**Background**

Contract sprayers treat small and terraced fields that tractors cannot enter. They need a battery-powered crop spraying drone that travels in a pickup, is set up at the field edge by one person, and sprays one tank per flight. The crews already own flight packs and chargers, and the new machine must use them.

**Goals**

- Carry 16 litres of spray liquid (16 kg).
- Weigh 23.5 kg ready to fly with packs and an empty tank. Take-off mass must stay under 50 kg.
- Hover with a full tank on 4.6 kW.
- Spray a full tank in 8 minutes or less. The packs must hover the full take-off mass for 8 minutes and keep a fifth of their charge.
- Treat a strip at least 2.2 m wide, measured between the outermost nozzles.
- Fold without tools to fit a load space 1.2 m wide and 1.8 m long.
- If one motor fails with a full tank, come down under control. Heading may drift.
- Land with a full tank at 1.2 m/s without lasting bends.

**Constraints**

- Supply is 44.4 V from two existing packs. Each is 22.2 V, 22 Ah, rated at 25 times its capacity in amperes, 206 x 91 x 65 mm and 2.85 kg.
- Packs are changed, the tank filled and drained, and trapped dirt removed, without tools.
- It works in spray, dust and sun at up to 40 °C, and is rinsed with water after use.
- Volume is 200 a year.
- Building one should cost no more than 3,000 US dollars without packs.
- Processes and suppliers are open.

# The design

### What the machine has to lift

The brief allows 23.5 kg empty plus 16 kg of liquid. My estimate for an affordable aluminium frame is 26.5 kg empty, so I size for 42.5 kg. I design each arm for twice its hover thrust.

A landing at 1.2 m/s brings ½ × 42.5 × 1.2² = 31 J. Liquid and packs are more than half the mass, so they should hang close to the legs.

### Six rotors, because one may stop

I compare layouts at equal disc area, 3.1 m².

- **Four rotors** need 1.0 m propellers and span about 2.45 m. They are cheapest, but cannot stay level when one stops.
- **Eight rotors** survive a failure, but span about 2.6 m and add two motors, controllers and folding arms to the cost.
- **Six rotors** of 813 mm on an 845 mm radius leave 32 mm between tips and span 2.5 m. That matches the boom, so all its nozzles can hang under the rotors.

Each rotor hovers at 42.5 × 9.81 / 6 = 69.5 N, and the arm load is 139 N. With one motor dead and its opposite idling, four rotors carry 104 N each. Full speed gives about 130 N.

### Direct drive

The ideal hover power is 6 × 520 W = 3.1 kW. At an assumed overall efficiency of 0.61 the packs deliver about 5.1 kW. Each shaft then needs about 2.5 N m at 2,800 rpm, against 2.9 N m rated and 5.2 N m peak, so no reducer is needed.

The 100 rpm/V motor gives 0.0955 N m/A, so peak torque takes 55 A. Six motors take 330 A, against 22 × 25 = 550 A from the packs in series and 400 A peak at the battery plugs. Of the drone's own plugs, the 60 A motor plugs have the least margin.

Two 6901 bearings carry the shaft. Their static rating of about 1.4 kN is ten times the thrust.

A blade of 76 g, with its centre of mass 170 mm out, pulls 0.076 × 0.17 × 402² = 2.1 kN at 3,840 rpm. A steel bush seated in the holder and the top plate carries this in double shear, and the screw only clamps. The blades are moulded in glass-filled nylon, since 2,400 a year repay a mould for each hand.

### Folding the arms past each other

Folded down, the arms would leave the motor guards at most 503 − 425 − 63 = 15 mm above the ground, where a rough load bed would hit them. I fold them sideways through 120° instead. Each pod would then strike the next arm, so the hinge pin leans 13° and lifts the folded rotor by 394 × sin 13° = 89 mm. A sliding clip on the next arm snaps round the folded tube.

A side latch would leave play in the joint. I use a union nut, an M52 x 2 sleeve that draws two butt faces together with a 45° cone. At 10 N m by hand it gives about 1 kN. Over the faces' 24.5 mm radius that holds the joint against tipping up to about 25 N m, but hovering brings 69.5 × 0.425 = 30 N m. Beyond 25 N m the sleeve carries the bending through its thread and close bore, and the faces part slightly. To stay shut at the full arm load they need 139 × 0.425 / 0.0245 = 2.4 kN, so wider faces or a built-in lever must be worked out before release.

The inner tube is 40 x 1.5 mm and the outer 35 x 1.5 mm, both 6061. The inner tube is most stressed at the screw hole in its outer root clamp: 139 N × 0.705 m / 1,510 mm³ = 65 MPa. The hole's edge sees up to three times that, 195 MPa against a yield of 275 MPa, and its fatigue life has still to be worked out. Carbon tube would save mass at several times the price, so the cost aim decides for aluminium.

### Hanging the tank on the legs

A tank under the hub plate would send its landing load up the legs and back down. Four clamps on the legs carry it directly. The packs lie on the tank, under the hub.

Legs and skids are 18 x 1.5 mm tube. Treated as plain cantilevers, four legs store about 34 J before they reach 500 MPa. In 6061, at 275 MPa, they would store about 10 J and stay bent, so legs and skids are 7075.

The tank is rotationally moulded in polyethylene, because 200 a year do not repay a blow mould. That process wants round edges and an even 3.5 mm wall. Thirteen blind inserts take the fixings, and only the two necks pierce the wall.

### Getting liquid to a 2.5 m strip

Liquid runs from the sump through a strainer to a diaphragm pump, then through a flow meter to both booms. Each boom tube is also the pipe, which saves a hose.

Four 015 flat-fan tips pass about 2.4 L/min at 3 bar, within the pump's 5 L/min. At 4 bar that flow is 16 W of hydraulic power, and the pump shaft has 0.15 N m × 314 rad/s = 47 W.

The booms fold aft by hand. A sprung plunger locks them every 22.5°.

### Making 200 a year

- Hub, battery and index plates are laser cut, tubes sawn and drilled in jigs, and round parts turned.
- Clamps, pod housings and blade holders are milled, which needs no casting tools but does need corners that a cutter can reach.
- Canopy and skirt are vacuum formed in ABS with 4° of draft, because their moulds are cheap.
- Guards, clips and lenses are injection moulded, at 1,200 of each.
- Stators, magnet rings, controllers, avionics, pump, hoses, fittings, nozzles and plugs are bought.

### Leads through a moving joint

A 12 AWG pair and a signal lead pass each hinge through a 20 mm bore. Waves in the tubes give the 45 mm that folding takes. The motor feeds have no fuse that could stop a rotor in flight. Pump and power module have their own.

The speed controller lies on the pod's cover, whose fins stand in the rotor wash. A gasket keeps spray out, and a 2 mm hole drains what enters.

### Putting it together and looking after it

Root clamps, board, skirt and leg sockets go on the lower plate. The finished arms slide in and are plugged, then the upper plate closes the hub. The dressed tank is held below while the leg frames push up through its clamps. Booms, packs, canopy and bench-built propellers follow.

Packs slide out forwards once two straps are opened and the plugs pulled. The clip on arm 6 must be slid outward first.

### Check against the brief

- **16 L:** estimated at 16.2 L. To be tested by filling.
- **23.5 kg empty:** missed, about 26.5 kg estimated. Aluminium is the reason. Question to the buyer: are 26.5 kg, and the hover power they cost, acceptable, or are carbon and lighter milled parts worth their price? The arm tubes and flat plates weigh about 3.0 kg, and by the densities carbon would save 3.0 × (1 − 1.6 / 2.7) = 1.2 kg of it. The milled parts must lose the other 1.8 kg.
- **Take-off under 50 kg:** met, 42.5 kg estimated.
- **4.6 kW hover:** missed, about 5.1 kW. Larger rotors would help but would outgrow the boom. Saving the full 3 kg would only just reach the aim, 5.1 × (39.5 / 42.5)^1.5 = 4.6 kW, and the assumed efficiency must first be measured on a rotor.
- **44.4 V from the existing packs:** met, with two in series. An adapter lead for each pack comes with the machine and carries the drone's battery plug, because packs refitted with that plug would no longer fit the crews' chargers. The model shows it and the pack's own lead as one. Question to the buyer: which plug do the packs have, and what is it rated for? It too must carry 5,100 / 44.4 = 115 A in a hover and 330 A at full thrust, and a weaker plug would overheat in flight.
- **Tank sprayed in 8 minutes:** 16 / 2.4 = 6.7 minutes. To be tested.
- **8 minutes of hover:** 0.8 × 977 Wh / 5.1 kW = 9.2 minutes. To be tested.
- **2.2 m strip:** met, 2.45 m between outer nozzles. The inner pair stand 1.49 m apart, so even cover depends on flying high enough for the fans to overlap.
- **Load space:** met by estimate, 1.03 m wide and 1.55 m long with booms aft.
- **Set-up by one person:** to be tried. Without packs there are 26.5 − 5.7 = 20.8 kg to lift.
- **No tools for folding, packs, filling, draining, strainer or boom ends:** met. The suction hose is first released by hand from its push-in elbow, so that the sump cap can turn. Dirt trapped at a boom's end comes out past the end plug. A thumb screw holds the plug, since a socket screw would need a key, and the same screw, turned into the plug's end, draws it out.
- **Motor failure:** thrust suffices, but the four motors need about 3.7 N m, above their rating, so the pilot must land at once. To be tested.
- **Landing at 1.2 m/s:** not shown. 31 J against 34 J leaves little margin, and on one skid two legs take only 17 J before they bend. Walls of 2.5 mm would raise all four to 34 × 3,751 / 2,668 = 48 J, but two to only 24 J, so still thicker legs must be worked out. I aim for 1.5 m/s, where foam, arms and soil must take the rest. To be drop tested.
- **40 °C, spray, dust, sun and rinsing:** to be tested, once the speed controllers' heat at 40 °C is worked out. Plain ABS turns brittle in sun, so canopy and skirt need a UV-stable cap layer, which the model lacks.
- **3,000 dollars:** not costed. Aluminium tube, formed shells, the rotationally moulded tank and six rather than eight rotors serve it. Quotes for 200 must settle it.

Other weak spots remain. No sensor reports a loose arm sleeve, and an arm that folds in flight brings the machine down. Before release, a switch at each hinge must keep the motors from arming until its sleeve is fully home. Its place clear of the transport clip, its seal against spray and its input to the flight controller have still to be worked out. A boom's plunger yields to about 250 × 32 / 1,011 = 8 N at the tip, so a stronger lock must be chosen. There is no stop button: the radio disarms the motors, and the battery plugs isolate the packs.

The model that follows has none of these: the switches, the tighter arm joint, the thicker legs, the stronger boom lock, or the carbon and lighter milled parts put to the buyer.

design.py (build123d, millimetres) builds the pieces and their assembly, and ends with product, the parts list, where each made piece names the folder of its shop programs. Its other words: bodies: what moves as one, the first standing still; joins: how the copies of a body hold; joints: a tree, each at 0 in the pose drawn; stops: copies that meet at the end of a range; followers: pushed along until they touch; cables: drawn only; order: each copy with the way it comes from, and how far; show: about six seconds of the product at work; limbs: a latch, tab or flap that bends as part of its piece; carries: the load of its use; yearly: how many are made in a year; spec: the ratings, loads, sizes and flows of such a product; drives: what moves each axis; tools: tool points with their payload; balances: it walks, flies, swims or balances. Part 1 of 4:

FILE: design.py
"""Six-rotor folding crop sprayer, 16 litres. The nose points to -y; arm 1 points to +x, and the others follow anticlockwise."""

from functools import cache
from math import asin, cos, degrees, radians, sin, sqrt, tan

from build123d import *


# ---- Layout
ARMS = 6
ARM_Z = 503  # arm axes above the ground
ROTOR_R = 845
FOLD_R = 420  # butt faces of the arm hinges
FOLD_LEAN = 13  # the pin leans, so that a folded pod rides over the next arm
FOLD_ANGLE = 120
ROTOR_POSE = (123, 122, 42, 128, 37, 178)
TUBE_WALL = 1.5
INNER_D, OUTER_D = 40, 35
INNER_FROM = 83

# ---- Screws: pitch, clearance hole, and across, height and key of each head
PITCH = {3: 0.5, 4: 0.7, 5: 0.8, 6: 1}
CLEAR = {3: 3.4, 4: 4.5, 5: 5.5, 6: 6.6}
CAP_HEAD = {3: (5.5, 3, 2.5), 4: (7, 4, 3), 5: (8.5, 5, 4)}  # ISO 4762
BUTTON_HEAD = {3: (5.7, 1.65, 2), 4: (7.6, 2.2, 2.5), 5: (9.5, 2.75, 3), 6: (10.5, 3.3, 4)}  # ISO 7380
LOCK_NUT = {3: (5.5, 2.4, 4), 4: (7, 3.2, 5)}  # ISO 10511: flats, thread, height
SUNK_HEAD = {3: (6.72, 2)}  # ISO 10642: across and key
DRILL_POINT = 118
MILL_CORNER = 2.6

# ---- Hub frame
HUB_SIDES = 12
PLATE_FLAT, PLATE_CORNER = 163, 14  # centre to a flat
LOWER_T, UPPER_T = 3, 2
CLAMP_W, CLAMP_H, CLAMP_T, CLAMP_CORNER = 60, 56, 12, 1
CLAMP_RADII = (90, 140)
CLAMP_SCREW_Y = 25
CLAMP_SLIT_Z = 10
SLIT = 2.5
CLAMP_PLAY = 0.05  # of a pilot, or of a thin tube in an open clamp
TUBE_PLAY = 0.2  # of an arm tube in an open clamp: it may be 0.15 over size
CLAMP_PIN_D, CLAMP_PIN_L, CLAMP_PIN_Y, CLAMP_PIN_OUT, CLAMP_PIN_PLAY = 3, 8, 15, 2.5, 0.1
DECK_Z = ARM_Z - CLAMP_H / 2  # top of the lower plate
BELLY_Z = DECK_Z - LOWER_T
ROOF_Z = ARM_Z + CLAMP_H / 2 + UPPER_T
HATCH_D = 156
WINDOW_D, WINDOW_R = 50, 122
POWER_WAY, POWER_WAY_D = (0, -45), 50
LEAD_WAY_R, LEAD_WAY_ANGLES, LEAD_WAY_D = 98, (30, 150, 270), 16
SKIRT_SCREW_R, SKIRT_SCREW_ANGLES = 157, (15, 75, 105, 165, 195, 255, 285, 345)

# ---- Canopy and skirt
SHELL_FLAT = 171  # centre to a flat, at the seam
SHELL_WALL, SHELL_SCATTER = 1.9, 0.1  # the formed floor runs a little thick under its screws
CANOPY_WASHER = (4.2, 12, 1)
SHELL_DRAFT = 4
SHELL_EDGE = 7
SEAM, GASKET_T, GASKET_INSET = 2, 3, 0.5  # the foam is squeezed into the seam
CROWN_Z, CROWN_R = 578, 600
RIDGE_FOOT, RIDGE_TOP = (90, 563), (77, 573)  # x and z of the flanks of the raised middle panel
WING_FACETS = (((90, 59, 563), (123, -123, 550), (169, 45, 550)), ((90, 59, 563), (169, 45, 550), (84, 150, 549)))
CORNER_FACETS = (((34, -102, 569), (70, -152, 550), (84, -70, 567)), ((0, 88, 572), (80, 72, 569), (45, 165, 549)))
ARM_WAY_D = 46
SKIRT_OPENING_R, SOCKET_NOTCH_R = 148, 22
GASKET_W = 5
LUG_ANGLES = (90, 210, 330)
LUG_W, LUG_H, LUG_L, LUG_SCREW_Y = 30, 10, 14, 10
STATUS_ANGLE, STATUS_Z, STATUS_STEM_D, STATUS_GLUE = 30, 489, 8, 0.2
GROMMET_FLANGE_D, GROMMET_FLANGE_T, GROMMET_NECK = 50, 4, 6
SNUG_D = INNER_D - 1  # bore of the grommets, which are stretched onto the inner tubes

# ---- Arm hinge, from its butt faces outward along the arm
HINGE_D, HINGE_WAY_D = 49, 20
THREAD_D, THREAD_PITCH, THREAD_FROM, THREAD_TO = 52, 2, -35, -17  # on the inner half
INNER_SOCKET_D, INNER_SOCKET_FROM, INNER_SEAT = 46, -75, -30
SOCKET_GROOVES, SOCKET_GROOVE_W, SOCKET_GROOVE_DEPTH = (-70, -65), 1.5, 0.5
OUTER_SOCKET_D, OUTER_SOCKET_TO, OUTER_SEAT = 45, 62, 19  # both sockets are bonded and have no clamp ears, so that the sleeve passes
CONE_FROM = 23  # the 45 degree cone of the outer half, which the sleeve draws on
BOND_GAP = 0.2
HINGE_SCREW_AT, HINGE_SCREWS, HINGE_SCREW_SUNK = (-55, 41), (4, 3), 0.3  # of the inner and the outer socket
PIN_D, PIN_L, PIN_OFFSET, PIN_PLAY = 5, 26, 17, 0.1  # the play lets the butt faces close
KNUCKLE_R, TONGUE_W, KNUCKLE_PLAY, BUTT_EDGE = 6, 14, 0.1, 8
KNUCKLE_FLOOR = round((HINGE_D / 2 - PIN_OFFSET) * tan(radians(FOLD_ANGLE / 2)), 2)  # the backs meet here when folded
SLEEVE_FROM, SLEEVE_RIBS_TO, SLEEVE_TO = -35, 27, 31
SLEEVE_D, SLEEVE_ROOT_D, SLEEVE_RIBS = 59, 56, 20
SLEEVE_END_D, SLEEVE_PLAY, SLEEVE_NECK_PLAY = 51, 0.08, 0.3
SLEEVE_RELIEF = (-15, -11)
SLEEVE_TRAVEL = 60
O_RING_BORE, O_RING_CORD, O_RING_AT = 45.5, 2, 18  # drags in the sleeve, so that it can't shake loose
O_GROOVE_D, O_GROOVE_W = 45.7, 2.7  # 15% squeeze
LEAD_IN = 0.5

# ---- Fittings on the inner arms
CLIP_POSE = ((188, 185), (328, 168), (188, 135), (335, 72), (188, 60), (188, 110))  # radius, and turn from where it holds the folded arm
CLIP_W, CLIP_WALL, CLIP_DRAFT = 12, 4, 1
CLIP_STEM_W, CLIP_STEM_FROM, CLIP_WEB = 13, 26, 3
CLIP_PAD, CLIP_PAD_BACK, CLIP_PAD_T = 12, 10, 6  # the stem's end, which takes the cradle's screw
CLIP_POCKETS = {1: ((-0.02, 7), (0.92, 8)), -1: ((-0.02, 7), (1.1, 8))}  # above and under the web: share of the stem's length, and width
CRADLE_W, CRADLE_WALL, CRADLE_MOUTH, CRADLE_FLARE = 14, 4.5, 31.5, 25  # the jaws hold with 48 N, which is 35 N at the rotor
CRADLE_BACK, CRADLE_BACK_W, CRADLE_SCREW_SUNK = 23.5, 16, 0.5
CLIP_SEAT = 308  # along the folded arm, from its hinge
CLIP_R = FOLD_R + INNER_SOCKET_FROM - CLIP_W / 2  # at work, its ring lies against the hinge
FOOT_T, FOOT_WALL, FOOT_BOSS_W, FOOT_TOP, FOOT_SEAT = 12, 3, 12, 36, 24
MAST_ARM, MAST_R, MAST_D, MAST_L = 1, 298, 6, 100
AERIAL_ARM, AERIAL_R, AERIAL_D, AERIAL_L = 3, 265, 15, 95
EAR_L, EAR_W = 9, 12
PUCK_D, PUCK_H, PUCK_SOCKET = 58, 15, 10

# ---- Motor pod, about the rotor shaft and from the arm's axis
POD_D, POD_FLOOR, POD_TOP, POD_ROOF = 88, -21, 9, 3
POD_NECK_X, POD_NECK_W, POD_BLEND = -70, 53, 30
POD_TAPER, POD_TAPER_H = 30, 10  # of the sides, down to the floor
POD_SOCKET_FROM, POD_SEAT, POD_SOCKET_D = -105, -73, 41
POD_EAR_H, POD_SLIT = 12, 1.5  # the slit runs to the seat
POD_CLAMP_SCREWS = [(x, y) for x in (-99, -87) for y in (-22.5, 22.5)]
POD_CROSS_X = -90
BAY_D, BAY_NECK_X, BAY_NECK_W, BAY_CORNER, BAY_BOSS_D = 68, -66, 33, 9, 9
LOFT_D, LOFT_H = 82, 10  # the bay widens under the roof
POD_WAY_D, POD_WAY_Z = 19, -4.5  # passes an XT60 plug
COVER_T, COVER_SCREW_R, NECK_SCREW = 2, 32, (-66, 16.5)
POD_GASKET_T, POD_GASKET_FITTED, DRAIN_AT, DRAIN_D = 1, 0.8, (0, 28), 2
LAND_SIZE, LAND_X = (60, 28, 3.5), -4  # lifts the speed controller over the lamp
FINS, FIN_SIZE, FIN_STEP, FIN_X = 5, (48, 2, 4.5), 7.2, -10
CAGE_SCREW_ANGLES, COVER_SCREW_ANGLES = (55, 305), (125, 235)
LAMP_X, LAMP_L, LAMP_W, LAMP_H, LAMP_WALL, LAMP_RIM = -51, 25, 18, 18, 1.5, 2
LAMP_BOARD_T, LAMP_PADS = 1, ((8, 2), (8, -2))  # plus, minus
ESC_SIZE, ESC_X = (72, 31, 17), -6
COVER_TOP = POD_FLOOR - POD_GASKET_FITTED
CAGE_TOP = COVER_TOP - COVER_T  # the face that lies on the cover
CAGE_T, CAGE_HUB_RADII, CAGE_ARC = 4.5, (24, 37), 132
CAGE_POSTS, CAGE_POST_STEP, CAGE_POST_W, CAGE_POST_DEEP = 5, 30, 4.8, 6.5
CAGE_LOW_RAIL = ((51.8, CAGE_TOP - CAGE_T), (55.2, CAGE_TOP - CAGE_T), (55.5, CAGE_TOP), (51.5, CAGE_TOP))  # radius, height
CAGE_HIGH_RAIL = ((58, 27), (60.5, 23), (63, 23), (63, 25), (60, 32), (58.3, 32))
CAGE_POST_FOOT, CAGE_POST_HEAD = (55.3, -27), (58.1, 29)

# ---- Motor
BELL_D, BELL_TOP, BELL_RIM, BELL_DISC = 88, 46, 39, 2.7
BASE_D, BASE_T, PILOT_D, PILOT_H = 86, 3, 30, 2
STATOR_D, STATOR_BORE, STATOR_FROM, STATOR_H, STATOR_SLOTS = 81, 50, 16, 20, 36
STATOR_YOKE_D, STATOR_SEAT_D, END_TURNS = 62, 60, 2.5
STATOR_TO = STATOR_FROM + STATOR_H
STATOR_PIN_R, STATOR_PIN_SLOT = 27.5, 0.4  # the tower centres the stator, and the pin in its radial slot only keys it
MAGNETS, MAGNET_T, AIR_GAP, YOKE_BORE, YOKE_FROM = 42, 1.7, 0.3, 85, 14
BEARING_BORE, BEARING_D, BEARING_W, BEARING_LAND = 12, 24, 6, 21  # 6901
SPACER_D, SPACER_BORE = 15, 12.1
SHAFT_HEAD_D, SHAFT_HEAD_H, SHAFT_SEAT_D, SHAFT_PRESS = 18, 3, 14, 0.04
BELL_HUB_D, BELL_HUB_FROM, BELL_SPIGOT = 40, 36.5, 2.5
VENTS, VENT_D, VENT_Z = 12, 3, 41.4
MOTOR_PCD = 40
PHASE_WAY, PHASE_WAY_D, PHASE_LEAD_D, PHASE_LEAD_R, PHASE_SEAL_TIGHT = (-35.5, 0), 10, 3.5, 2.4, 0.3

# ---- Propeller, from the top of the bell
PROP_R = 406.5
PIVOT_R = 24
PROP_SCREW = 11  # four M3 on a 31 circle
HOLDER_FOOT_D, HOLDER_FOOT_T, HOLDER_WAIST, HOLDER_SEAT_D, HOLDER_SEAT_Z, HOLDER_POST_L = 42, 4.5, 14, 26, 13, 14
ROOT_D, ROOT_T, ROOT_TO = 28, 6, 17
BUSH_D, BUSH_BORE, BUSH_PLAY, BUSH_FIT = 10, 6.1, 0.2, 0.02
BUSH_IN_HOLDER, BUSH_IN_PLATE = 3, 2.5
WASHER_BORE, WASHER_D, WASHER_T = 10.2, 18, 1
WAVE_BORE, WAVE_D, WAVE_T, WAVE_FITTED = 10.2, 16, 0.2, 0.7  # 1.23 high when free; it presses with 37 N, and with 20 to 55 N over the stack's 0.25 each way
PIVOT_STACK = ROOT_T + 2 * WASHER_T + WAVE_FITTED
BLADE_Z = HOLDER_SEAT_Z + WAVE_FITTED + WASHER_T + ROOT_T / 2
TOP_PLATE_W, TOP_PLATE_END_D, TOP_PLATE_T = 33, 28, 4
ACCESS_D = 6  # passes the holder's screws
BLADE_SWING = 100
BLADE_LAND, BLADE_CAMBER = 0.9, 0.045
BLADE_SECTIONS = (  # radius from the shaft, leading edge, trailing edge, thickness, thickness of the edges, pitch angle, share of the camber
    (PIVOT_R + ROOT_TO, ROOT_D / 2, -ROOT_D / 2, ROOT_T, ROOT_T, 0, 0), (52, 15, -15, 6.3, 4.4, 3, 0.1), (68, 17, -18, 6.4, 2.2, 11, 0.5), (92, 20, -30, 5.8, 1.1, 18, 1),
    *((*plan, BLADE_LAND, pitch, 1) for *plan, pitch in (
        (125, 21, -38, 5, 19), (165, 21, -37, 4.5, 16), (205, 20, -34, 4.2, 13.5), (245, 18, -30, 3.9, 11.5), (285, 16, -26, 3.5, 10), (325, 13, -21, 3, 8.5),
        (360, 10, -16, 2.5, 7.5), (388, 7, -12, 2, 7), (PROP_R, 3, -9, 1.5, 6.5))))

LEG_D, LEG_Y, LEG_LEAN = 18, 67, 21
SKID_X, SKID_L, SKID_FOAM_D, SKID_FOAM_L = 300, 490, 26, 115
SKID_Z = SKID_FOAM_D / 2
LEG_SPAN = (BELLY_Z - SKID_Z) / cos(radians(LEG_LEAN))  # from the skid's axis to the lower plate
SOCKET_X = SKID_X - LEG_SPAN * sin(radians(LEG_LEAN))
SOCKET_W, SOCKET_T, SOCKET_L, SOCKET_SEAT, SOCKET_FLANGE, SOCKET_CROSS = 26, 24, 46, 16, (30, 9), 32
SOCKET_SCREW_X = (-24, 4)
PILLAR_T, PILLAR_W, PILLAR_FOOT = 16, 14, (40, 6)
TEE_D, TEE_TOP, TEE_SEAT, TEE_CROSS = 24, 40, 12, 27
LEG_FIT = 0.2

# ---- Tank: height, half width, nose, tail, and the cut corners at nose and tail, all to the centres of its round edges
TANK_LEVELS = ((213, 120, -156, 150, 22, 50), (258, 169, -180, 218, 50, 86), (324, 166, -174, 216, 50, 86), (343, 138, -154, 204, 34, 68))
KEEL_LEVELS = ((199, 42, -96, 140, 10, 10), (240, 64, -140, 160, 12, 12))
TANK_WALL, TANK_EDGE = 3.5, 9
TANK_TOP, TANK_BOTTOM = TANK_LEVELS[-1][0] + TANK_EDGE, KEEL_LEVELS[0][0] - TANK_EDGE
TANK_CLAMP_AT, TANK_CLAMP_H, TANK_TAB_T, TANK_TAB_W, TANK_SCREW_X = 292, 16, 9, 14, -42  # along the leg, from the skid
LEG_RING_D, TANK_STEP_X, TANK_STEP_R = 26, -16, 3
RECESS_BACK, RECESS_W, RECESS_EDGE = -54, 44, 6  # from the leg's axis
GROOVE_L, GROOVE_W, GROOVE_DEPTH = 190, 34, 4
NECK_WALL, NECK_FLANGE, NECK_FLANGE_T, NECK_PILOT = 5, 5, 3, 2  # a side
FILLER_D, FILLER_PITCH, FILLER_H = 80, 3, 22
FILLER_Y, FILLER_Z, FILLER_LEAN = 176, 372, 30  # it leans aft, clear of the hub and away from the packs
TURRET_R, TURRET_SIDES, TURRET_FOOT = 48, 8, (52, 320)  # carries the filler; radius and height of its foot
SUMP_Y, SUMP_D, SUMP_PITCH, SUMP_H = -10, 40, 2, 18
CAP_WALL, CAP_TOP, CAP_DEPTH = 6, 6, 16
FILLER_FLUTES, SUMP_FLUTES, FLUTE_D, FLUTE_DEPTH = 12, 8, 16, 2.5
SEAL_T, SEAL_FITTED = 2, 1.7
VALVE_THREAD, VALVE_PITCH = 8, 1
SUMP_CAP_TOP, SUMP_CAP_DEPTH = 12, 14
STRAINER_D, STRAINER_T, PLENUM_D, PLENUM_H = 32, 1, 25, 2
PORT_D, PORT_PITCH = 13.16, 1.337  # G1/4
NUT_D, NUT_PROUD, NUT_SUNK = 10, 2, 10  # blind M5 inserts, set hot into closed sockets of the wall rather than moulded in
SOCKET_DEPTH, BOSS_ROOT = NUT_SUNK + 1, 1
PUMP_Y, PUMP_SCREWS = 62, [(x, y) for x in (-31, 31) for y in (22, 62)]
MOUNT_D, MOUNT_NECK_D, MOUNT_OVER, MOUNT_UNDER = 14, 9, 5, 3  # rubber mounts of the pump

# ---- Hoses
HOSE_WALL, SUCTION_D, HOSE_D, BOOM_HOSE_D = 1.5, 12, 8, 6
FITTING_REACH, HOSE_GRIP = 19, 14
METER_X, METER_Y, BRANCH_Y, REDUCER_X = 70, -12, -67, 125
P_CLIP_D, P_CLIP_W, P_CLIP_T, P_CLIP_LINER, P_CLIP_RIM, P_CLIP_BEND = 8, 12, 0.8, 1.5, 1.2, 1.5
P_CLIP_SCREW, P_CLIP_END, P_CLIP_RUN, P_CLIP_ARC, P_CLIP_LEGS = 12.5, 18.5, 4.7, 281, 1.8
P_CLIP_AXIS = P_CLIP_D / 2 + P_CLIP_LINER + P_CLIP_T
HANGER_X, HANGER_D, HANGER_L = 26, 10, 25

# ---- Batteries
PACK_SIZE, PACK_Y = (91, 206, 65), -22
LANE_W, DIVIDER_L, DIVIDER_H = 14, 170, 40  # the pump's leads come down between the packs' ways in and out
PACK_X = (PACK_SIZE[0] + LANE_W) / 2
GUIDE_Y, GUIDE_W = -177, 28  # the tongue of the plate that holds those leads
TRAY_W, TRAY_L, TRAY_T = 212, 248, 2
TRAY_Z = TANK_TOP + NUT_PROUD
TRAY_SCREWS = [(x, y) for x in (-80, 80) for y in (-114, 114)]
STRAP_W, STRAP_T, STRAP_Y = 20, 1.5, 55
MAT_L, MAT_W, MAT_T = 84, 40, 2

# ---- Spray boom, from its pivot
BOOM_SPAN, BOOM_D, BOOM_WALL, BOOM_RISE = 2500, 10, 1, 5
BOOM_X, BOOM_Z = 239, 226  # the pivot, and the shelf of its bracket
BOOM_POSE = (90, 292.5)  # of the right and left half, from outboard
BOOM_BLOCK, BOOM_BLOCK_L, BOOM_SEAT, BOOM_PORT_X = 16, 96, 76, 70
BOOM_WASHER, BOOM_END_PLAY = (8.4, 16, 1.6), 0.2
AXLE_D, AXLE_L, AXLE_THREAD, AXLE_THREAD_L, AXLE_NECK, AXLE_HEAD = 8, 16, 6, 11, (4.58, 2.6), (13, 5.5, 4)  # shoulder screw ISO 7379
INDEX_R, INDEX_STEP, INDEX_T, INDEX_RIM, INDEX_PLAY = 32, 22.5, 3, 7.8, 0.1  # 250 N on the plunger is 8 N at the boom's tip
PLUNGER_THREAD, PLUNGER_PITCH, PLUNGER_L, PLUNGER_PIN, PLUNGER_TRAVEL = 10, 1, 17, 5, 5
PLUNGER_FLATS, PLUNGER_HEX_H, KNOB_D, KNOB_H = 13, 6, 21, 20
BOOM_TUBE_L = round((BOOM_SPAN / 2 - BOOM_X - BOOM_SEAT - 3) / cos(radians(BOOM_RISE)))
NOZZLE_AT = (430, BOOM_TUBE_L - 20)
BRACKET_T, SHELF_L, SHELF_T, BRACKET_H = 34, 26, 10, 20
STOP_PIN_D, STOP_PIN_L, STOP_PIN_Z = 5, 20, -9
STOP_PIN = (20, (BOOM_BLOCK + STOP_PIN_D) / 2)
PLUG_HEAD, PLUG_L, PLUG_PLAY, PLUG_SCREW_AT = 3, 16, 0.1, 5
PLUG_RING, PLUG_RING_AT, PLUG_GROOVE = (5.5, 1.5), 12, (5.6, 2)  # 20% squeeze
BOOM_MOUTH_D, BOOM_MOUTH_L = 8.7, 8  # the tube's end is drilled out, so that the ring passes the screw's hole untouched
SADDLE_L, SADDLE_WALL, SADDLE_GAP, SADDLE_SCREW_Y, SADDLE_EAR = 18, 3, 1, 11, (4, 7)  # the ears of the cap and of the body
SPIGOT_D, SPIGOT_PLAY, SPIGOT_IN, NOZZLE_BORE = 4, 0.2, 1.5, 2.5
SADDLE_SEAL_D, SADDLE_SEAL_T, SADDLE_SEAL_FITTED = 8, 1.25, 1

# ---- Electrics in the hub
STANDOFF_L, STANDOFF_FLATS = 8, 5.5
BOARD_FLAT, BOARD_T = 72, 2
BOARD_Z = DECK_Z + STANDOFF_L
BOARD_SCREWS = [(x, y) for x in (-54, 54) for y in (-31, 31)]
BOARD_SOCKET_R = 58
BOARD_INLETS, INLET_HOLE = ((8, -37), (8, -52), (-8, -52), (-8, -37)), 6.5  # plus, minus of the right pack, then of the left
BOARD_OUTLETS, XT30_PITCH = ((-12, 60), (0, -64)), 5  # for the power module and the pump
XT60_SIZE, XT60_PITCH, XT60_PLUG_H, HEAVY_HOLE = (8.2, 15.8, 8), 7.2, 12, 4.5
CONTROLLER_SIZE, PAD_T = (72, 46, 16), 3
MODULE_SIZE, MODULE_AT = (30, 38, 13), (19, 122)
PUMP_DRIVER_SIZE, PUMP_DRIVER_Y = (46, 28, 12), -126
MAIN_SIZE, MAIN_X, MAIN_DROP, MAIN_SCREW_Y, MAIN_PITCH = (30, 32, 16), 75, 14, 21, 16  # the battery sockets face out between the legs
MAIN_PLUG_L, MAIN_ENGAGED, MAIN_LEAD_D = 28, 18, 7.5
MAIN_LEAD_OUT = 40  # room behind the plug for the leads' bend

UP, DOWN = (Align.CENTER, Align.CENTER, Align.MIN), (Align.CENTER, Align.CENTER, Align.MAX)
X, Y, Z = Vector(1, 0, 0), Vector(0, 1, 0), Vector(0, 0, 1)
ENDWISE = Rot(0, 90, 0)  # lays a turned piece's z along x


def polar(radius, angle, z=0):
    return Vector(radius * cos(radians(angle)), radius * sin(radians(angle)), z)


def hole(at, along, d, depth, **more):
    """A drilled hole; depth is that of its full diameter."""
    return {"at": Vector(at), "along": Vector(along), "d": d, "depth": depth, **more}


def tapped(at, along, size, thread, through=False, **more):
    """A metric thread of that length, in a hole that goes on for three pitches."""
    return hole(at, along, size - PITCH[size], thread + (0 if through else 3 * PITCH[size]), tap=size, tap_depth=thread, through=through, **more)


def half_section(points):
    """The half section of a round piece, from (radius, z)."""
    with BuildSketch(Plane.XZ) as section:
        with BuildLine():
            Polyline(*points, close=True)
        make_face()
    return section.sketch


def drill(holes):
    """Cuts holes in the piece that is being built."""
    cutters = []
    for h in holes:
        radius, depth = h.get("ream", h["d"]) / 2, h["depth"]
        if "tap" in h:
            wall = [(h["tap"] / 2, -1), (h["tap"] / 2, h["tap_depth"]), *([(radius, h["tap_depth"]), (radius, depth)] if depth > h["tap_depth"] else [])]
        else:
            wall = [(radius, -1), (radius, depth)]
        if "countersink" in h:
            wall[:1] = [(h["countersink"] / 2 + 1, -1), (wall[0][0], h["countersink"] / 2 - wall[0][0])]
        point = 0 if h.get("flat") or h.get("through") else radius / tan(radians(DRILL_POINT / 2))
        section = Face(Wire.make_polygon([(r, 0, z) for r, z in ((0, -1), *wall, (0, depth + point))]))
        cutters.append(Plane(h["at"], z_dir=h["along"]) * Solid.revolve(section, 360, Axis.Z))
    if cutters:
        add(cutters, mode=Mode.SUBTRACT)


def round_corners(sketch, radius, near=None):
    """Rounds the corners of the sketch that is being built: all, or those nearest to the given points."""
    corners = sketch.vertices()
    fillet([corners.sort_by_distance((*p, 0))[0] for p in near] if near else corners, radius)


def round_inside(sketch, radius):
    """Rounds the inside corners of the sketch that is being built, as an end mill leaves them."""
    face = sketch.face()
    inside = [v for v in face.outer_wire().vertices() if sum(face.is_inside(Vector(v) + polar(0.05, a)) for a in range(5, 360, 10)) > 19]
    fillet(inside, radius)


def hub_outline(flat, corner):
    with BuildSketch() as outline:
        RegularPolygon(flat, HUB_SIDES, major_radius=False, rotation=180 / HUB_SIDES)
        round_corners(outline, corner)
    return outline.sketch


def tube(d, wall, length, holes=()):
    with BuildPart() as piece:
        with BuildSketch():
            Circle(d / 2)
            Circle(d / 2 - wall, mode=Mode.SUBTRACT)
        extrude(amount=length)
        drill(holes)
    return piece.part


# ======== Hub

CLAMP_SCREWS = [polar(r, 60 * k) + polar(side * CLAMP_SCREW_Y, 60 * k + 90) for k in range(ARMS) for r in CLAMP_RADII for side in (-1, 1)]
CLOCKING_SCREWS = [polar(CLAMP_RADII[1], 60 * k) for k in range(ARMS)]
CLAMP_PINS = [polar(r, 60 * k) + polar(side * CLAMP_PIN_Y, 60 * k + 90) for k in range(ARMS) for r in CLAMP_RADII for side in (-1, 1)]
SOCKET_SCREWS = [Vector(side * (SOCKET_X + x), y) for side in (1, -1) for y in (-LEG_Y, LEG_Y) for x in SOCKET_SCREW_X]
SKIRT_SCREWS = [polar(SKIRT_SCREW_R, a) for a in SKIRT_SCREW_ANGLES]
PILLAR_X, PILLAR_SPAN = SOCKET_X + sum(SOCKET_SCREW_X) / 2, SOCKET_SCREW_X[1] - SOCKET_SCREW_X[0]
PILLARS = [Vector(side * PILLAR_X, y) for side in (1, -1) for y in (-LEG_Y, LEG_Y)]
MAIN_SCREWS = [Vector(side * MAIN_X, y) for side in (1, -1) for y in (-MAIN_SCREW_Y, MAIN_SCREW_Y)]
LEAD_WAYS = [polar(LEAD_WAY_R, a) for a in LEAD_WAY_ANGLES]
LOWER_PLATE_HOLES = [*(tapped(p, Z, 3, LOWER_T, through=True) for p in SKIRT_SCREWS + MAIN_SCREWS),
                     *(hole(p, Z, CLAMP_PIN_D + CLAMP_PIN_PLAY, LOWER_T, through=True) for p in CLAMP_PINS)]


def make_lower_plate():
    with BuildPart() as plate:
        with BuildSketch():
            add(hub_outline(PLATE_FLAT, PLATE_CORNER))
            with Locations(*CLAMP_SCREWS, *SOCKET_SCREWS):
                Circle(CLEAR[4] / 2, mode=Mode.SUBTRACT)
            with Locations(*BOARD_SCREWS):
                Circle(CLEAR[3] / 2, mode=Mode.SUBTRACT)
            with Locations(POWER_WAY):
                Circle(POWER_WAY_D / 2, mode=Mode.SUBTRACT)
            with Locations(*LEAD_WAYS):
                Circle(LEAD_WAY_D / 2, mode=Mode.SUBTRACT)
        extrude(amount=LOWER_T)
        drill(LOWER_PLATE_HOLES)
    return plate.part


def shell_flat(z, inset=0):
    """From the centre to a flat of the shell at height z: it narrows both ways from the seam."""
    return SHELL_FLAT - inset - abs(z - ARM_Z) * tan(radians(SHELL_DRAFT))


LUG_FACE_R = round(shell_flat(ROOF_Z + LUG_H / 2, SHELL_WALL), 2)
LUG_SCREW_X = -9
LUG_SCREWS = [polar(LUG_FACE_R + LUG_SCREW_X, a) + polar(side * LUG_SCREW_Y, a + 90) for a in LUG_ANGLES for side in (-1, 1)]


def make_upper_plate():
    with BuildPart() as plate:
        with BuildSketch():
            add(hub_outline(PLATE_FLAT, PLATE_CORNER))
            Circle(HATCH_D / 2, mode=Mode.SUBTRACT)
            with PolarLocations(WINDOW_R, 2, 90):
                Circle(WINDOW_D / 2, mode=Mode.SUBTRACT)
            with Locations(*CLAMP_SCREWS, *CLOCKING_SCREWS, *PILLARS):
                Circle(CLEAR[4] / 2, mode=Mode.SUBTRACT)
            with Locations(*LUG_SCREWS):
                Circle(CLEAR[3] / 2, mode=Mode.SUBTRACT)
        extrude(amount=UPPER_T)
    return plate.part


CLAMP_JAW = CLAMP_H / 2 - CLAMP_SLIT_Z + SLIT / 2  # from the top to the far side of the slit
ROOT_CLAMP_HOLES = [
    *(h for x in (-CLAMP_SCREW_Y, CLAMP_SCREW_Y) for h in (
        hole((x, CLAMP_H / 2, CLAMP_T / 2), -Y, CLEAR[4], CLAMP_JAW - SLIT / 2, flat=True),
        tapped((x, CLAMP_H / 2 - CLAMP_JAW + SLIT / 2, CLAMP_T / 2), -Y, 4, 12),
        tapped((x, -CLAMP_H / 2, CLAMP_T / 2), Y, 4, 10.5))),
    *(hole((x, -CLAMP_H / 2, CLAMP_T / 2), Y, CLAMP_PIN_D - 0.2, CLAMP_PIN_L - 1, ream=CLAMP_PIN_D - 0.02) for x in (-CLAMP_PIN_Y, CLAMP_PIN_Y)),
    tapped((0, CLAMP_H / 2, CLAMP_T / 2), -Y, 4, 9, through=True)]


def make_root_clamp():
    """A slit ring between the plates. Two pins line it up with its fellow, and the top screw on the slit's side draws it shut."""
    with BuildPart() as clamp:
        with BuildSketch():
            RectangleRounded(CLAMP_W, CLAMP_H, CLAMP_CORNER)
            Circle((INNER_D + TUBE_PLAY) / 2, mode=Mode.SUBTRACT)
        extrude(amount=CLAMP_T)
        chamfer(clamp.faces().sort_by(Axis.Z)[-1].inner_wires()[0].edges(), LEAD_IN)
        with Locations((CLAMP_W / 2, CLAMP_SLIT_Z)):
            Box(CLAMP_W, SLIT, CLAMP_T, align=UP, mode=Mode.SUBTRACT)
        drill(ROOT_CLAMP_HOLES)
    return clamp.part


PILLAR_HOLES = [tapped((0, CLAMP_H, PILLAR_T / 2), -Y, 4, 10),
                *(hole((side * PILLAR_SPAN / 2, PILLAR_FOOT[1], PILLAR_T / 2), -Y, CLEAR[4], PILLAR_FOOT[1], through=True) for side in (-1, 1))]


def make_leg_pillar():
    """Stands on a leg's socket, so that both plates share a landing; its y is up."""
    with BuildPart() as pillar:
        with BuildSketch() as side:
            Rectangle(*PILLAR_FOOT, align=(Align.CENTER, Align.MIN))
            Rectangle(PILLAR_W, CLAMP_H, align=(Align.CENTER, Align.MIN))
            round_inside(side, MILL_CORNER)
        extrude(amount=PILLAR_T)
        drill(PILLAR_HOLES)
    return pillar.part


WALL_NORMAL = Vector(cos(radians(SHELL_DRAFT)), 0, sin(radians(SHELL_DRAFT)))  # of the canopy's flat that faces +x
LUG_HOLES = [tapped((0, 0, 0), -WALL_NORMAL, 4, LUG_L + 0.5, through=True),
             *(tapped((LUG_SCREW_X, y, -LUG_H / 2), Z, 3, LUG_H, through=True) for y in (-LUG_SCREW_Y, LUG_SCREW_Y))]


def make_canopy_lug():
    with BuildPart() as lug:
        with Locations((-LUG_L, 0, 0)):
            Box(2 * LUG_L, LUG_W, LUG_H, align=(Align.MIN, Align.CENTER, Align.CENTER))
        split(bisect_by=Plane((0, 0, 0), z_dir=WALL_NORMAL), keep=Keep.BOTTOM)
        drill(LUG_HOLES)
    return lug.part


def facet(points, side, inset):
    """The plane through three points, mirrored to that side, facing up and sunk by inset."""
    a, b, c = (Vector(side * x, y, z) for x, y, z in points)
    normal = (b - a).cross(c - a).normalized()
    return Plane(a, z_dir=normal if normal.Z > 0 else -normal).offset(-inset)


def drum_corners(way, *heights):
    """Centres of the round edges of the canopy (way 1) or the skirt (way -1), at these heights."""
    step, slope = 360 / HUB_SIDES, way * tan(radians(SHELL_DRAFT))
    flats = [(SHELL_FLAT - SHELL_EDGE / WALL_NORMAL.X - (z - ARM_Z) * slope, z) for z in heights]
    return [polar(flat / cos(radians(step / 2)), step * (k + 0.5), z) for flat, z in flats for k in range(HUB_SIDES)]


def wing_room(points, side, inset):
    """What lies above a wing facet and outside the middle panel's flank."""
    (foot_x, foot_z), (top_x, top_z) = RIDGE_FOOT, RIDGE_TOP
    with BuildPart() as room:
        with Locations((0, 0, CROWN_Z)):
            Box(3 * SHELL_FLAT, 3 * SHELL_FLAT, SHELL_FLAT)
        split(bisect_by=facet(points, side, inset), keep=Keep.TOP)
        split(bisect_by=facet(((foot_x, 0, foot_z), (foot_x, 1, foot_z), (top_x, 0, top_z)), side, inset), keep=Keep.TOP)
    return room.part


def canopy_form(inset, low):
    """The solid under the canopy's skin, from height low: a crowned middle panel between two faceted wings."""
    with BuildPart() as form:
        ConvexPolyhedron(drum_corners(1, BELLY_Z, CROWN_Z))
        with Locations((0, 0, CROWN_Z - CROWN_R)):
            Sphere(CROWN_R - SHELL_EDGE, rotation=(90, 0, 0), mode=Mode.INTERSECT)
        for side in (1, -1):
            for points in CORNER_FACETS:
                split(bisect_by=facet(points, side, SHELL_EDGE), keep=Keep.BOTTOM)
            for points in WING_FACETS:
                add(wing_room(points, side, SHELL_EDGE), mode=Mode.SUBTRACT)
        offset(amount=SHELL_EDGE - inset)
        split(bisect_by=Plane.XY.offset(low), keep=Keep.TOP)
    return form.part


def wall_hole(angle, z, d):
    """A hole square through the shell's flat that faces that way."""
    tilt = SHELL_DRAFT if z > ARM_Z else -SHELL_DRAFT
    return hole(polar(shell_flat(z), angle, z), -polar(cos(radians(tilt)), angle, sin(radians(tilt))), d, 2 * SHELL_WALL, through=True)


ARM_WAYS = [hole(polar(SHELL_FLAT, 60 * k, ARM_Z), -polar(1, 60 * k), ARM_WAY_D, 6, flat=True) for k in range(ARMS)]
THUMB_SCREW_Z = ROOF_Z + LUG_H / 2 + SHELL_WALL * WALL_NORMAL.Z
CANOPY_HOLES = [wall_hole(a, THUMB_SCREW_Z, CLEAR[4]) for a in LUG_ANGLES]


def make_canopy():
    with BuildPart() as canopy:
        add(canopy_form(0, ARM_Z + SEAM / 2))
        add(canopy_form(SHELL_WALL, ARM_Z), mode=Mode.SUBTRACT)
        drill(ARM_WAYS + CANOPY_HOLES)
    return canopy.part


def skirt_form(inset, high):
    with BuildPart() as form:
        ConvexPolyhedron(drum_corners(-1, BELLY_Z - SHELL_WALL + SHELL_EDGE, ROOF_Z))
        offset(amount=SHELL_EDGE - inset)
        split(bisect_by=Plane.XY.offset(high), keep=Keep.BOTTOM)
    return form.part


SKIRT_HOLES = [wall_hole(STATUS_ANGLE, STATUS_Z, STATUS_STEM_D),
               *(hole(p + Z * (BELLY_Z - SHELL_WALL), Z, CLEAR[3], SHELL_WALL, through=True) for p in SKIRT_SCREWS)]


def skirt_opening():
    with BuildSketch(Plane.XY.offset(BELLY_Z)) as opening:
        Circle(SKIRT_OPENING_R)
        with GridLocations(2 * (SOCKET_X - 1), 2 * LEG_Y, 2, 2):
            Circle(SOCKET_NOTCH_R)
    return opening.sketch


def make_skirt():
    with BuildPart() as skirt:
        add(skirt_form(0, ARM_Z - SEAM / 2))
        add(skirt_form(SHELL_WALL, ARM_Z), mode=Mode.SUBTRACT)
        extrude(skirt_opening(), amount=2 * SHELL_WALL, both=True, mode=Mode.SUBTRACT)
        drill(ARM_WAYS + SKIRT_HOLES)
    return skirt.part


def make_seam_gasket():
    """Seals the seam from one arm to the next; it lies across x."""
    with BuildPart() as gasket:
        with BuildSketch():
            add(hub_outline(SHELL_FLAT - GASKET_INSET, SHELL_EDGE - GASKET_INSET))
            add(hub_outline(SHELL_FLAT - GASKET_W, SHELL_EDGE - GASKET_W), mode=Mode.SUBTRACT)
            apex = ARM_WAY_D / 2 / sin(radians(30))
            Polygon((apex, 0), X * apex + polar(SHELL_FLAT, -30), X * apex + polar(SHELL_FLAT, 30), align=None, mode=Mode.INTERSECT)
        extrude(amount=GASKET_T)
    return gasket.part


def make_arm_grommet():
    bore, neck, flange = SNUG_D / 2, ARM_WAY_D / 2, GROMMET_FLANGE_D / 2
    with BuildPart() as grommet:
        revolve(half_section([(bore, -GROMMET_NECK), (neck - 0.5, -GROMMET_NECK), (neck, 1 - GROMMET_NECK), (neck, 0), (flange, 0),
                              (flange, 1.5), (neck - 0.5, GROMMET_FLANGE_T), (bore, GROMMET_FLANGE_T)]))
    return grommet.part


def make_distribution_board():
    """Puts the two packs in series and feeds the six pods, and through fuses the power module and the pump."""
    with BuildPart() as board:
        with BuildSketch():
            add(hub_outline(BOARD_FLAT, 6))
            with Locations(*BOARD_SCREWS):
                Circle(1.6, mode=Mode.SUBTRACT)
            with PolarLocations(BOARD_SOCKET_R, ARMS), GridLocations(0, XT60_PITCH, 1, 2):
                Circle(HEAVY_HOLE / 2, mode=Mode.SUBTRACT)
            with Locations(*BOARD_INLETS):
                Circle(INLET_HOLE / 2, mode=Mode.SUBTRACT)
        extrude(amount=BOARD_T)
    return board.part


def make_controller_pad():
    with BuildPart() as pad:
        with BuildSketch():
            RectangleRounded(CONTROLLER_SIZE[0] - 6, CONTROLLER_SIZE[1] - 6, 4)
        extrude(amount=PAD_T)
    return pad.part


# ======== Arms. Tubes, hinge halves and sleeve lie along their own z; the arm folds toward their +y, and their -x is up.

INNER_L = FOLD_R + INNER_SEAT - INNER_FROM
OUTER_L = ROTOR_R + POD_SEAT - FOLD_R - OUTER_SEAT


def tube_hole(d, z, angle, screw):
    """Takes the tip of a screw that clocks the tube and keeps it from pulling out."""
    return hole(polar(d / 2, angle, z), -polar(1, angle), screw + 0.3, TUBE_WALL + 0.5, through=True)


INNER_TUBE_HOLES = [tube_hole(INNER_D, CLAMP_RADII[1] - INNER_FROM, 180, 4),
                    *(tube_hole(INNER_D, FOLD_R + HINGE_SCREW_AT[0] - INNER_FROM, a, HINGE_SCREWS[0]) for a in (0, 180))]
OUTER_TUBE_HOLES = [tube_hole(OUTER_D, OUTER_L + POD_CROSS_X - POD_SEAT, 180, 3),
                    *(tube_hole(OUTER_D, HINGE_SCREW_AT[1] - OUTER_SEAT, a, HINGE_SCREWS[1]) for a in (0, 180))]


def make_inner_tube():
    return tube(INNER_D, TUBE_WALL, INNER_L, INNER_TUBE_HOLES)


def make_outer_tube():
    return tube(OUTER_D, TUBE_WALL, OUTER_L, OUTER_TUBE_HOLES)


def socket_screw_holes(d, z, size, **more):
    """Under the arm and on top of it."""
    return [tapped(polar(d / 2, a - FOLD_LEAN, z), -polar(1, a - FOLD_LEAN), size, 6, through=True, **more) for a in (0, 180)]


def pin_hole(d, **more):
    return hole((-PIN_L / 2 - 4, PIN_OFFSET, 0), X, d, PIN_L + 8, through=True, **more)


THREAD_LEAD = (THREAD_D - HINGE_D) / 2
INNER_SOCKET = [(INNER_SOCKET_D / 2 - 1, INNER_SOCKET_FROM), (INNER_SOCKET_D / 2, INNER_SOCKET_FROM + 1), (INNER_SOCKET_D / 2, THREAD_FROM - THREAD_LEAD),
                (THREAD_D / 2, THREAD_FROM + THREAD_LEAD)]
INNER_SPIGOT = [(THREAD_D / 2, THREAD_TO - THREAD_LEAD), (HINGE_D / 2, THREAD_TO), (HINGE_D / 2, KNUCKLE_R)]
INNER_HINGE_INSIDE = [((INNER_D + BOND_GAP) / 2 + LEAD_IN, INNER_SOCKET_FROM), ((INNER_D + BOND_GAP) / 2, INNER_SOCKET_FROM + LEAD_IN),
                      ((INNER_D + BOND_GAP) / 2, INNER_SEAT), (INNER_D / 2 - TUBE_WALL, INNER_SEAT), (HINGE_WAY_D / 2, INNER_SEAT + 12), (HINGE_WAY_D / 2, KNUCKLE_R)]
OUTER_HINGE_OUTSIDE = [(OUTER_SOCKET_D / 2 - 1, OUTER_SOCKET_TO), (OUTER_SOCKET_D / 2, OUTER_SOCKET_TO - 1), (OUTER_SOCKET_D / 2, CONE_FROM + (HINGE_D - OUTER_SOCKET_D) / 2),
                       (HINGE_D / 2, CONE_FROM), (HINGE_D / 2, -KNUCKLE_R)]
OUTER_HINGE_INSIDE = [((OUTER_D + BOND_GAP) / 2 + LEAD_IN, OUTER_SOCKET_TO), ((OUTER_D + BOND_GAP) / 2, OUTER_SOCKET_TO - LEAD_IN),
                      ((OUTER_D + BOND_GAP) / 2, OUTER_SEAT), (HINGE_WAY_D / 2 + 2, OUTER_SEAT), (HINGE_WAY_D / 2, OUTER_SEAT - 2), (HINGE_WAY_D / 2, -KNUCKLE_R)]
FORK_LUGS = ((-PIN_L / 2, -TONGUE_W / 2 - KNUCKLE_PLAY), (TONGUE_W / 2 + KNUCKLE_PLAY, PIN_L / 2))  # from x to x
TONGUE_LUGS = ((-TONGUE_W / 2, TONGUE_W / 2),)
INNER_HINGE_HOLES = [pin_hole(PIN_D - 0.2, ream=PIN_D - 0.02), *socket_screw_holes(INNER_SOCKET_D, HINGE_SCREW_AT[0], HINGE_SCREWS[0])]
OUTER_HINGE_HOLES = [pin_hole(PIN_D + PIN_PLAY),
                     *socket_screw_holes(OUTER_SOCKET_D, HINGE_SCREW_AT[1], HINGE_SCREWS[1], countersink=SUNK_HEAD[HINGE_SCREWS[1]][0] + 2 * HINGE_SCREW_SUNK)]


def knuckle_room(lugs, way):
    """What is cut from the end of a hinge half to leave its butt face and its lugs; way is toward the other half."""
    left, right = lugs[0][0], lugs[-1][1]
    with BuildPart() as room:
        with BuildSketch() as plan:
            with Locations((0, BUTT_EDGE)):
                Rectangle(SLEEVE_D, SLEEVE_D / 2, align=(Align.CENTER, Align.MIN))
                Rectangle(right - left, SLEEVE_D / 2, align=(Align.CENTER, Align.MIN), mode=Mode.SUBTRACT)
            round_corners(plan, MILL_CORNER, [(left, BUTT_EDGE), (right, BUTT_EDGE)])
            if len(lugs) > 1:
                Rectangle(2 * lugs[1][0], SLEEVE_D / 2, align=(Align.CENTER, Align.MIN))
        extrude(amount=KNUCKLE_FLOOR, dir=-way * Z)
        Cylinder(SLEEVE_D / 2, KNUCKLE_R + 1, align=UP if way > 0 else DOWN)
        with BuildSketch(*(Plane.YZ.offset(a) for a, b in lugs)):
            with Locations((PIN_OFFSET, 0)):
                Circle(KNUCKLE_R)
            split(bisect_by=Plane.XZ, keep=Keep.BOTTOM if way > 0 else Keep.TOP)
        extrude(amount=lugs[0][1] - lugs[0][0], dir=X, mode=Mode.SUBTRACT)
    return room.part


def make_inner_hinge():
    with BuildPart() as half:
        revolve(half_section(INNER_SOCKET + INNER_SPIGOT + INNER_HINGE_INSIDE[::-1]))
        with BuildSketch(Plane.XZ), Locations(*((INNER_SOCKET_D / 2, z) for z in SOCKET_GROOVES)):
            Rectangle(2 * SOCKET_GROOVE_DEPTH, SOCKET_GROOVE_W)
        revolve(mode=Mode.SUBTRACT)
        add(knuckle_room(FORK_LUGS, 1), mode=Mode.SUBTRACT)
        drill(INNER_HINGE_HOLES)
    return half.part


def make_outer_hinge():
    with BuildPart() as half:
        revolve(half_section(OUTER_HINGE_OUTSIDE + OUTER_HINGE_INSIDE[::-1]))
        with BuildSketch(Plane.XZ), Locations((O_GROOVE_D / 2, O_RING_AT)):
            Rectangle(2 * O_RING_CORD, O_GROOVE_W, align=(Align.MIN, Align.CENTER))
        revolve(mode=Mode.SUBTRACT)
        add(knuckle_room(TONGUE_LUGS, -1), mode=Mode.SUBTRACT)
        drill(OUTER_HINGE_HOLES)
    return half.part


SLEEVE_RIB_OUTLINE = [polar(d / 2, 360 / SLEEVE_RIBS * (k + share)) for k in range(SLEEVE_RIBS)
                      for d, share in ((SLEEVE_ROOT_D, -0.36), (SLEEVE_D, -0.26), (SLEEVE_D, 0.26), (SLEEVE_ROOT_D, 0.36))]
SLEEVE_GUIDE, SLEEVE_THROAT, SLEEVE_RELIEF_R = (HINGE_D + SLEEVE_PLAY) / 2, (OUTER_SOCKET_D + SLEEVE_NECK_PLAY) / 2, THREAD_D / 2 + 0.1
SLEEVE_MOUTH = [(SLEEVE_ROOT_D / 2 - 0.5, SLEEVE_FROM), (SLEEVE_D / 2 + 0.5, SLEEVE_FROM + 2.5)]
SLEEVE_NECK = [(SLEEVE_END_D / 2, SLEEVE_TO), (SLEEVE_D / 2 + 0.5, SLEEVE_RIBS_TO - LEAD_IN)]
SLEEVE_THREAD = [(THREAD_D / 2, SLEEVE_FROM), (THREAD_D / 2, SLEEVE_RELIEF[0]), *((SLEEVE_RELIEF_R, z) for z in SLEEVE_RELIEF)]
SLEEVE_BORE = [(SLEEVE_GUIDE + LEAD_IN, SLEEVE_RELIEF[1]), (SLEEVE_GUIDE, SLEEVE_RELIEF[1] + 1), (SLEEVE_GUIDE, CONE_FROM + HINGE_D / 2 - SLEEVE_GUIDE),
               (SLEEVE_THROAT, CONE_FROM + HINGE_D / 2 - SLEEVE_THROAT), (SLEEVE_THROAT, SLEEVE_TO)]


def make_sleeve():
    """A union nut: it screws onto the inner half, and its cone centres the outer half and draws the butt faces together, with 1 kN at 10 N m."""
    with BuildPart() as sleeve:
        with BuildSketch(Plane.XY.offset(SLEEVE_FROM)):
            Polygon(*SLEEVE_RIB_OUTLINE, align=None)
        extrude(amount=SLEEVE_TO - SLEEVE_FROM)
        revolve(half_section(SLEEVE_NECK + SLEEVE_MOUTH[::-1] + SLEEVE_THREAD + SLEEVE_BORE), mode=Mode.INTERSECT)
    return sleeve.part


def ear_screw_x(outside):
    return outside / 2 + EAR_L - 4


def ear_holes(outside, z):
    """The screw across the slit of a ring clamp."""
    x = ear_screw_x(outside)
    return [hole((x, EAR_W / 2, z), -Y, CLEAR[3], EAR_W / 2, flat=True), tapped((x, 0, z), -Y, 3, EAR_W / 2, through=True)]


def ring_outline(outside, *more):
    """The outer edge of a ring clamp with its ears at +x, and more outlines joined to it."""
    with BuildSketch() as ring:
        Circle(outside / 2)
        with Locations((outside / 2, 0)):
            RectangleRounded(2 * EAR_L, EAR_W, 1)
        add(more)
        round_inside(ring, MILL_CORNER)
    return ring.sketch


def bore_and_slit(tube_d, height):
    """Opens the ring clamp that is being built."""
    Cylinder((tube_d + CLAMP_PLAY) / 2, height, align=UP, mode=Mode.SUBTRACT)
    Box(2 * tube_d, SLIT, height, align=(Align.MIN, Align.CENTER, Align.MIN), mode=Mode.SUBTRACT)

CLIP_RING_D, CRADLE_D, FOOT_RING_D = INNER_D + 2 * CLIP_WALL, OUTER_D + 2 * CRADLE_WALL, INNER_D + 2 * FOOT_WALL
FOOT_HOLES = [*ear_holes(FOOT_RING_D, FOOT_T / 2), hole((0, FOOT_TOP, FOOT_T / 2), -Y, MAST_D + BOND_GAP, FOOT_TOP - FOOT_SEAT)]
HINGE_AT = Pos(FOLD_R, 0, 0) * Rot(FOLD_LEAN, 0, 0) * ENDWISE  # on its arm
FOLDED = Pos(0, PIN_OFFSET, 0) * Rot(-FOLD_ANGLE, 0, 0) * Pos(0, -PIN_OFFSET, 0)
FOLDED_SEAT = Rot(0, 0, -360 / ARMS) * HINGE_AT * FOLDED * Pos(0, 0, CLIP_SEAT)  # where the folded arm before it lies, seen from an arm
CLIP_AT_WORK = Location(Plane((CLIP_R - CLIP_W / 2, 0, 0), x_dir=FOLDED_SEAT.position.cross(X), z_dir=X))  # its y points to the cradle
CRADLE_AT = CLIP_AT_WORK.inverse() * FOLDED_SEAT  # on its clip
CLIP_LEAN = CLIP_W * tan(radians(CLIP_DRAFT))
CLIP_STEM_ROOT = [Vector(x * (CLIP_STEM_W / 2 - lean), CLIP_STEM_FROM - lean, z) for x in (-1, 1) for z, lean in ((0, CLIP_LEAN), (CLIP_W, 0))]
CLIP_STEM_HEAD = [(CRADLE_AT * Pos(x * size / 2, y, z * size / 2)).position
                  for size, y in ((CLIP_PAD, CRADLE_BACK), (CLIP_PAD_BACK, CRADLE_BACK + CLIP_PAD_T)) for x in (-1, 1) for z in (-1, 1)]
CLIP_HOLES = [hole((ear_screw_x(CLIP_RING_D), EAR_W / 2, CLIP_W / 2), -Y, CLEAR[3], EAR_W, through=True),
              tapped((CRADLE_AT * Pos(0, CRADLE_BACK, 0)).position, Plane(CRADLE_AT).y_dir, 3, CLIP_PAD_T, through=True)]
CRADLE_HOLE = hole((0, OUTER_D / 2, 0), Y, CLEAR[3], CRADLE_BACK - OUTER_D / 2, through=True, countersink=SUNK_HEAD[3][0] + 2 * CRADLE_SCREW_SUNK)


def clip_pocket(way):
    """Cores the stem out to its web, from above (way 1) or below (way -1)."""
    root, head = (sum(end, Vector()) / len(end) for end in (CLIP_STEM_ROOT, CLIP_STEM_HEAD[:4]))
    with BuildPart() as pocket:
        ConvexPolyhedron([root + (head - root) * share + Vector(side * (width / 2 + draft), end * draft, way * rise)
                          for (share, width), end in zip(CLIP_POCKETS[way], (-1, 1)) for side in (-1, 1) for rise, draft in ((CLIP_WEB / 2, 0), (2 * CLIP_W, 0.6))])
        if way < 0:
            split(bisect_by=Plane(CRADLE_AT * Pos(0, CRADLE_BACK + CLIP_PAD_T, 0) * Rot(-90, 0, 0)))
    return pocket.part


def clip_moulding():
    with BuildSketch() as boss:
        Rectangle(CLIP_STEM_W, CLIP_STEM_FROM, align=(Align.CENTER, Align.MIN))
    with BuildPart() as clip:
        with BuildSketch(Plane.XY.offset(CLIP_W)):
            add(ring_outline(CLIP_RING_D, boss.sketch))
            Circle(INNER_D / 2, mode=Mode.SUBTRACT)
            Rectangle(INNER_D, SLIT, align=(Align.MIN, Align.CENTER), mode=Mode.SUBTRACT)
        extrude(amount=CLIP_W, dir=-Z, taper=CLIP_DRAFT)
        ConvexPolyhedron(CLIP_STEM_ROOT + CLIP_STEM_HEAD)
        add([clip_pocket(1), clip_pocket(-1)], mode=Mode.SUBTRACT)
    return clip.part


def make_transport_clip():  # the stem is as long as the folded arm needs
    """Its ring slides and turns on an inner tube, with the drag that its screw sets; pushed against the hinge and turned up, it offers its cradle to the arm before it."""
    with BuildPart() as clip:
        add(clip_moulding())
        drill(CLIP_HOLES)
    return clip.part


def cradle_outline():
    lip = Vector(CRADLE_MOUTH / 2, -sqrt(OUTER_D ** 2 - CRADLE_MOUTH ** 2) / 2)
    flare = lip + polar(OUTER_D / 2, CRADLE_FLARE - 90)
    with BuildSketch() as plan:
        Circle(CRADLE_D / 2)
        Rectangle(CRADLE_BACK_W, CRADLE_BACK, align=(Align.CENTER, Align.MIN))
        round_inside(plan, 3.2)
        Circle(OUTER_D / 2, mode=Mode.SUBTRACT)
        Polygon((0, 0), (-lip.X, lip.Y), (-flare.X, flare.Y), flare, lip, align=None, mode=Mode.SUBTRACT)
        fillet(plan.vertices().group_by(Axis.Y)[0], 1.5)
    return plan.sketch


def make_clip_cradle():
    """Snaps on the folded arm, which comes from -y."""
    with BuildPart() as cradle:
        extrude(cradle_outline(), amount=CRADLE_W / 2, both=True)
        drill([CRADLE_HOLE])
    return cradle.part


def foot_outline():
    with BuildSketch() as boss:
        RectangleRounded(FOOT_BOSS_W, FOOT_TOP, 1.5, align=(Align.CENTER, Align.MIN))
    return ring_outline(FOOT_RING_D, boss.sketch)


def make_mast_foot():
    with BuildPart() as foot:
        extrude(foot_outline(), amount=FOOT_T)
        bore_and_slit(INNER_D, FOOT_T)
        drill(FOOT_HOLES)
    return foot.part


def make_mast():
    with BuildPart() as mast:
        Cylinder(MAST_D / 2, MAST_L, align=UP)
    return mast.part


# ======== Motor pods. The arm comes from -x.

BAY_TOP = POD_TOP - POD_ROOF
MOTOR_SCREWS = [polar(MOTOR_PCD / 2, 45 + 90 * k) for k in range(4)]
COVER_SCREWS = [*(polar(COVER_SCREW_R, a) for a in COVER_SCREW_ANGLES), *(Vector(NECK_SCREW[0], side * NECK_SCREW[1]) for side in (1, -1))]
CAGE_SCREWS = [polar(COVER_SCREW_R, a) for a in CAGE_SCREW_ANGLES]
POD_UNDER_HOLES = [tapped(p + Z * POD_FLOOR, Z, 3, 8.5) for p in COVER_SCREWS + CAGE_SCREWS]
POD_TOP_HOLES = [*(hole(p + Z * POD_TOP, -Z, CLEAR[4], POD_ROOF, through=True) for p in MOTOR_SCREWS),
                 hole((*PHASE_WAY, POD_TOP), -Z, PHASE_WAY_D, POD_ROOF, through=True),
                 tapped((POD_CROSS_X, 0, POD_SOCKET_D / 2), -Z, 3, 4, through=True)]
POD_EAR_HOLES = [h for x, y in POD_CLAMP_SCREWS for h in (
    hole((x, y, POD_EAR_H), -Z, 6, POD_EAR_H / 2, flat=True), hole((x, y, POD_EAR_H / 2), -Z, CLEAR[3], POD_EAR_H / 2, flat=True),
    tapped((x, y, 0), -Z, 3, POD_EAR_H / 2 + 3, through=True))]


POD_INSET = POD_TAPER_H * tan(radians(POD_TAPER))  # of the floor


def pod_outline(inset=0):
    """A circle round the motor that blends into the neck."""
    with BuildSketch() as outline:
        Circle(POD_D / 2 - inset)
        Rectangle(-POD_NECK_X, POD_NECK_W - 2 * inset, align=(Align.MAX, Align.CENTER))
        round_inside(outline, POD_BLEND + inset)
    return outline.sketch


def bay_outline():
    with BuildSketch() as bay:
        Circle(BAY_D / 2)
        with Locations((BAY_NECK_X, 0)):
            RectangleRounded(-BAY_NECK_X, BAY_NECK_W, BAY_CORNER, align=(Align.MIN, Align.CENTER))
        with Locations(*(polar(COVER_SCREW_R, a) for a in COVER_SCREW_ANGLES + CAGE_SCREW_ANGLES)):
            Circle(BAY_BOSS_D / 2, mode=Mode.SUBTRACT)
        roots = [polar(BAY_D / 2, a + side * 8) for a in COVER_SCREW_ANGLES + CAGE_SCREW_ANGLES for side in (-1, 1)]
        round_corners(bay, 3.2, [(p.X, p.Y) for p in roots])
    return bay.sketch
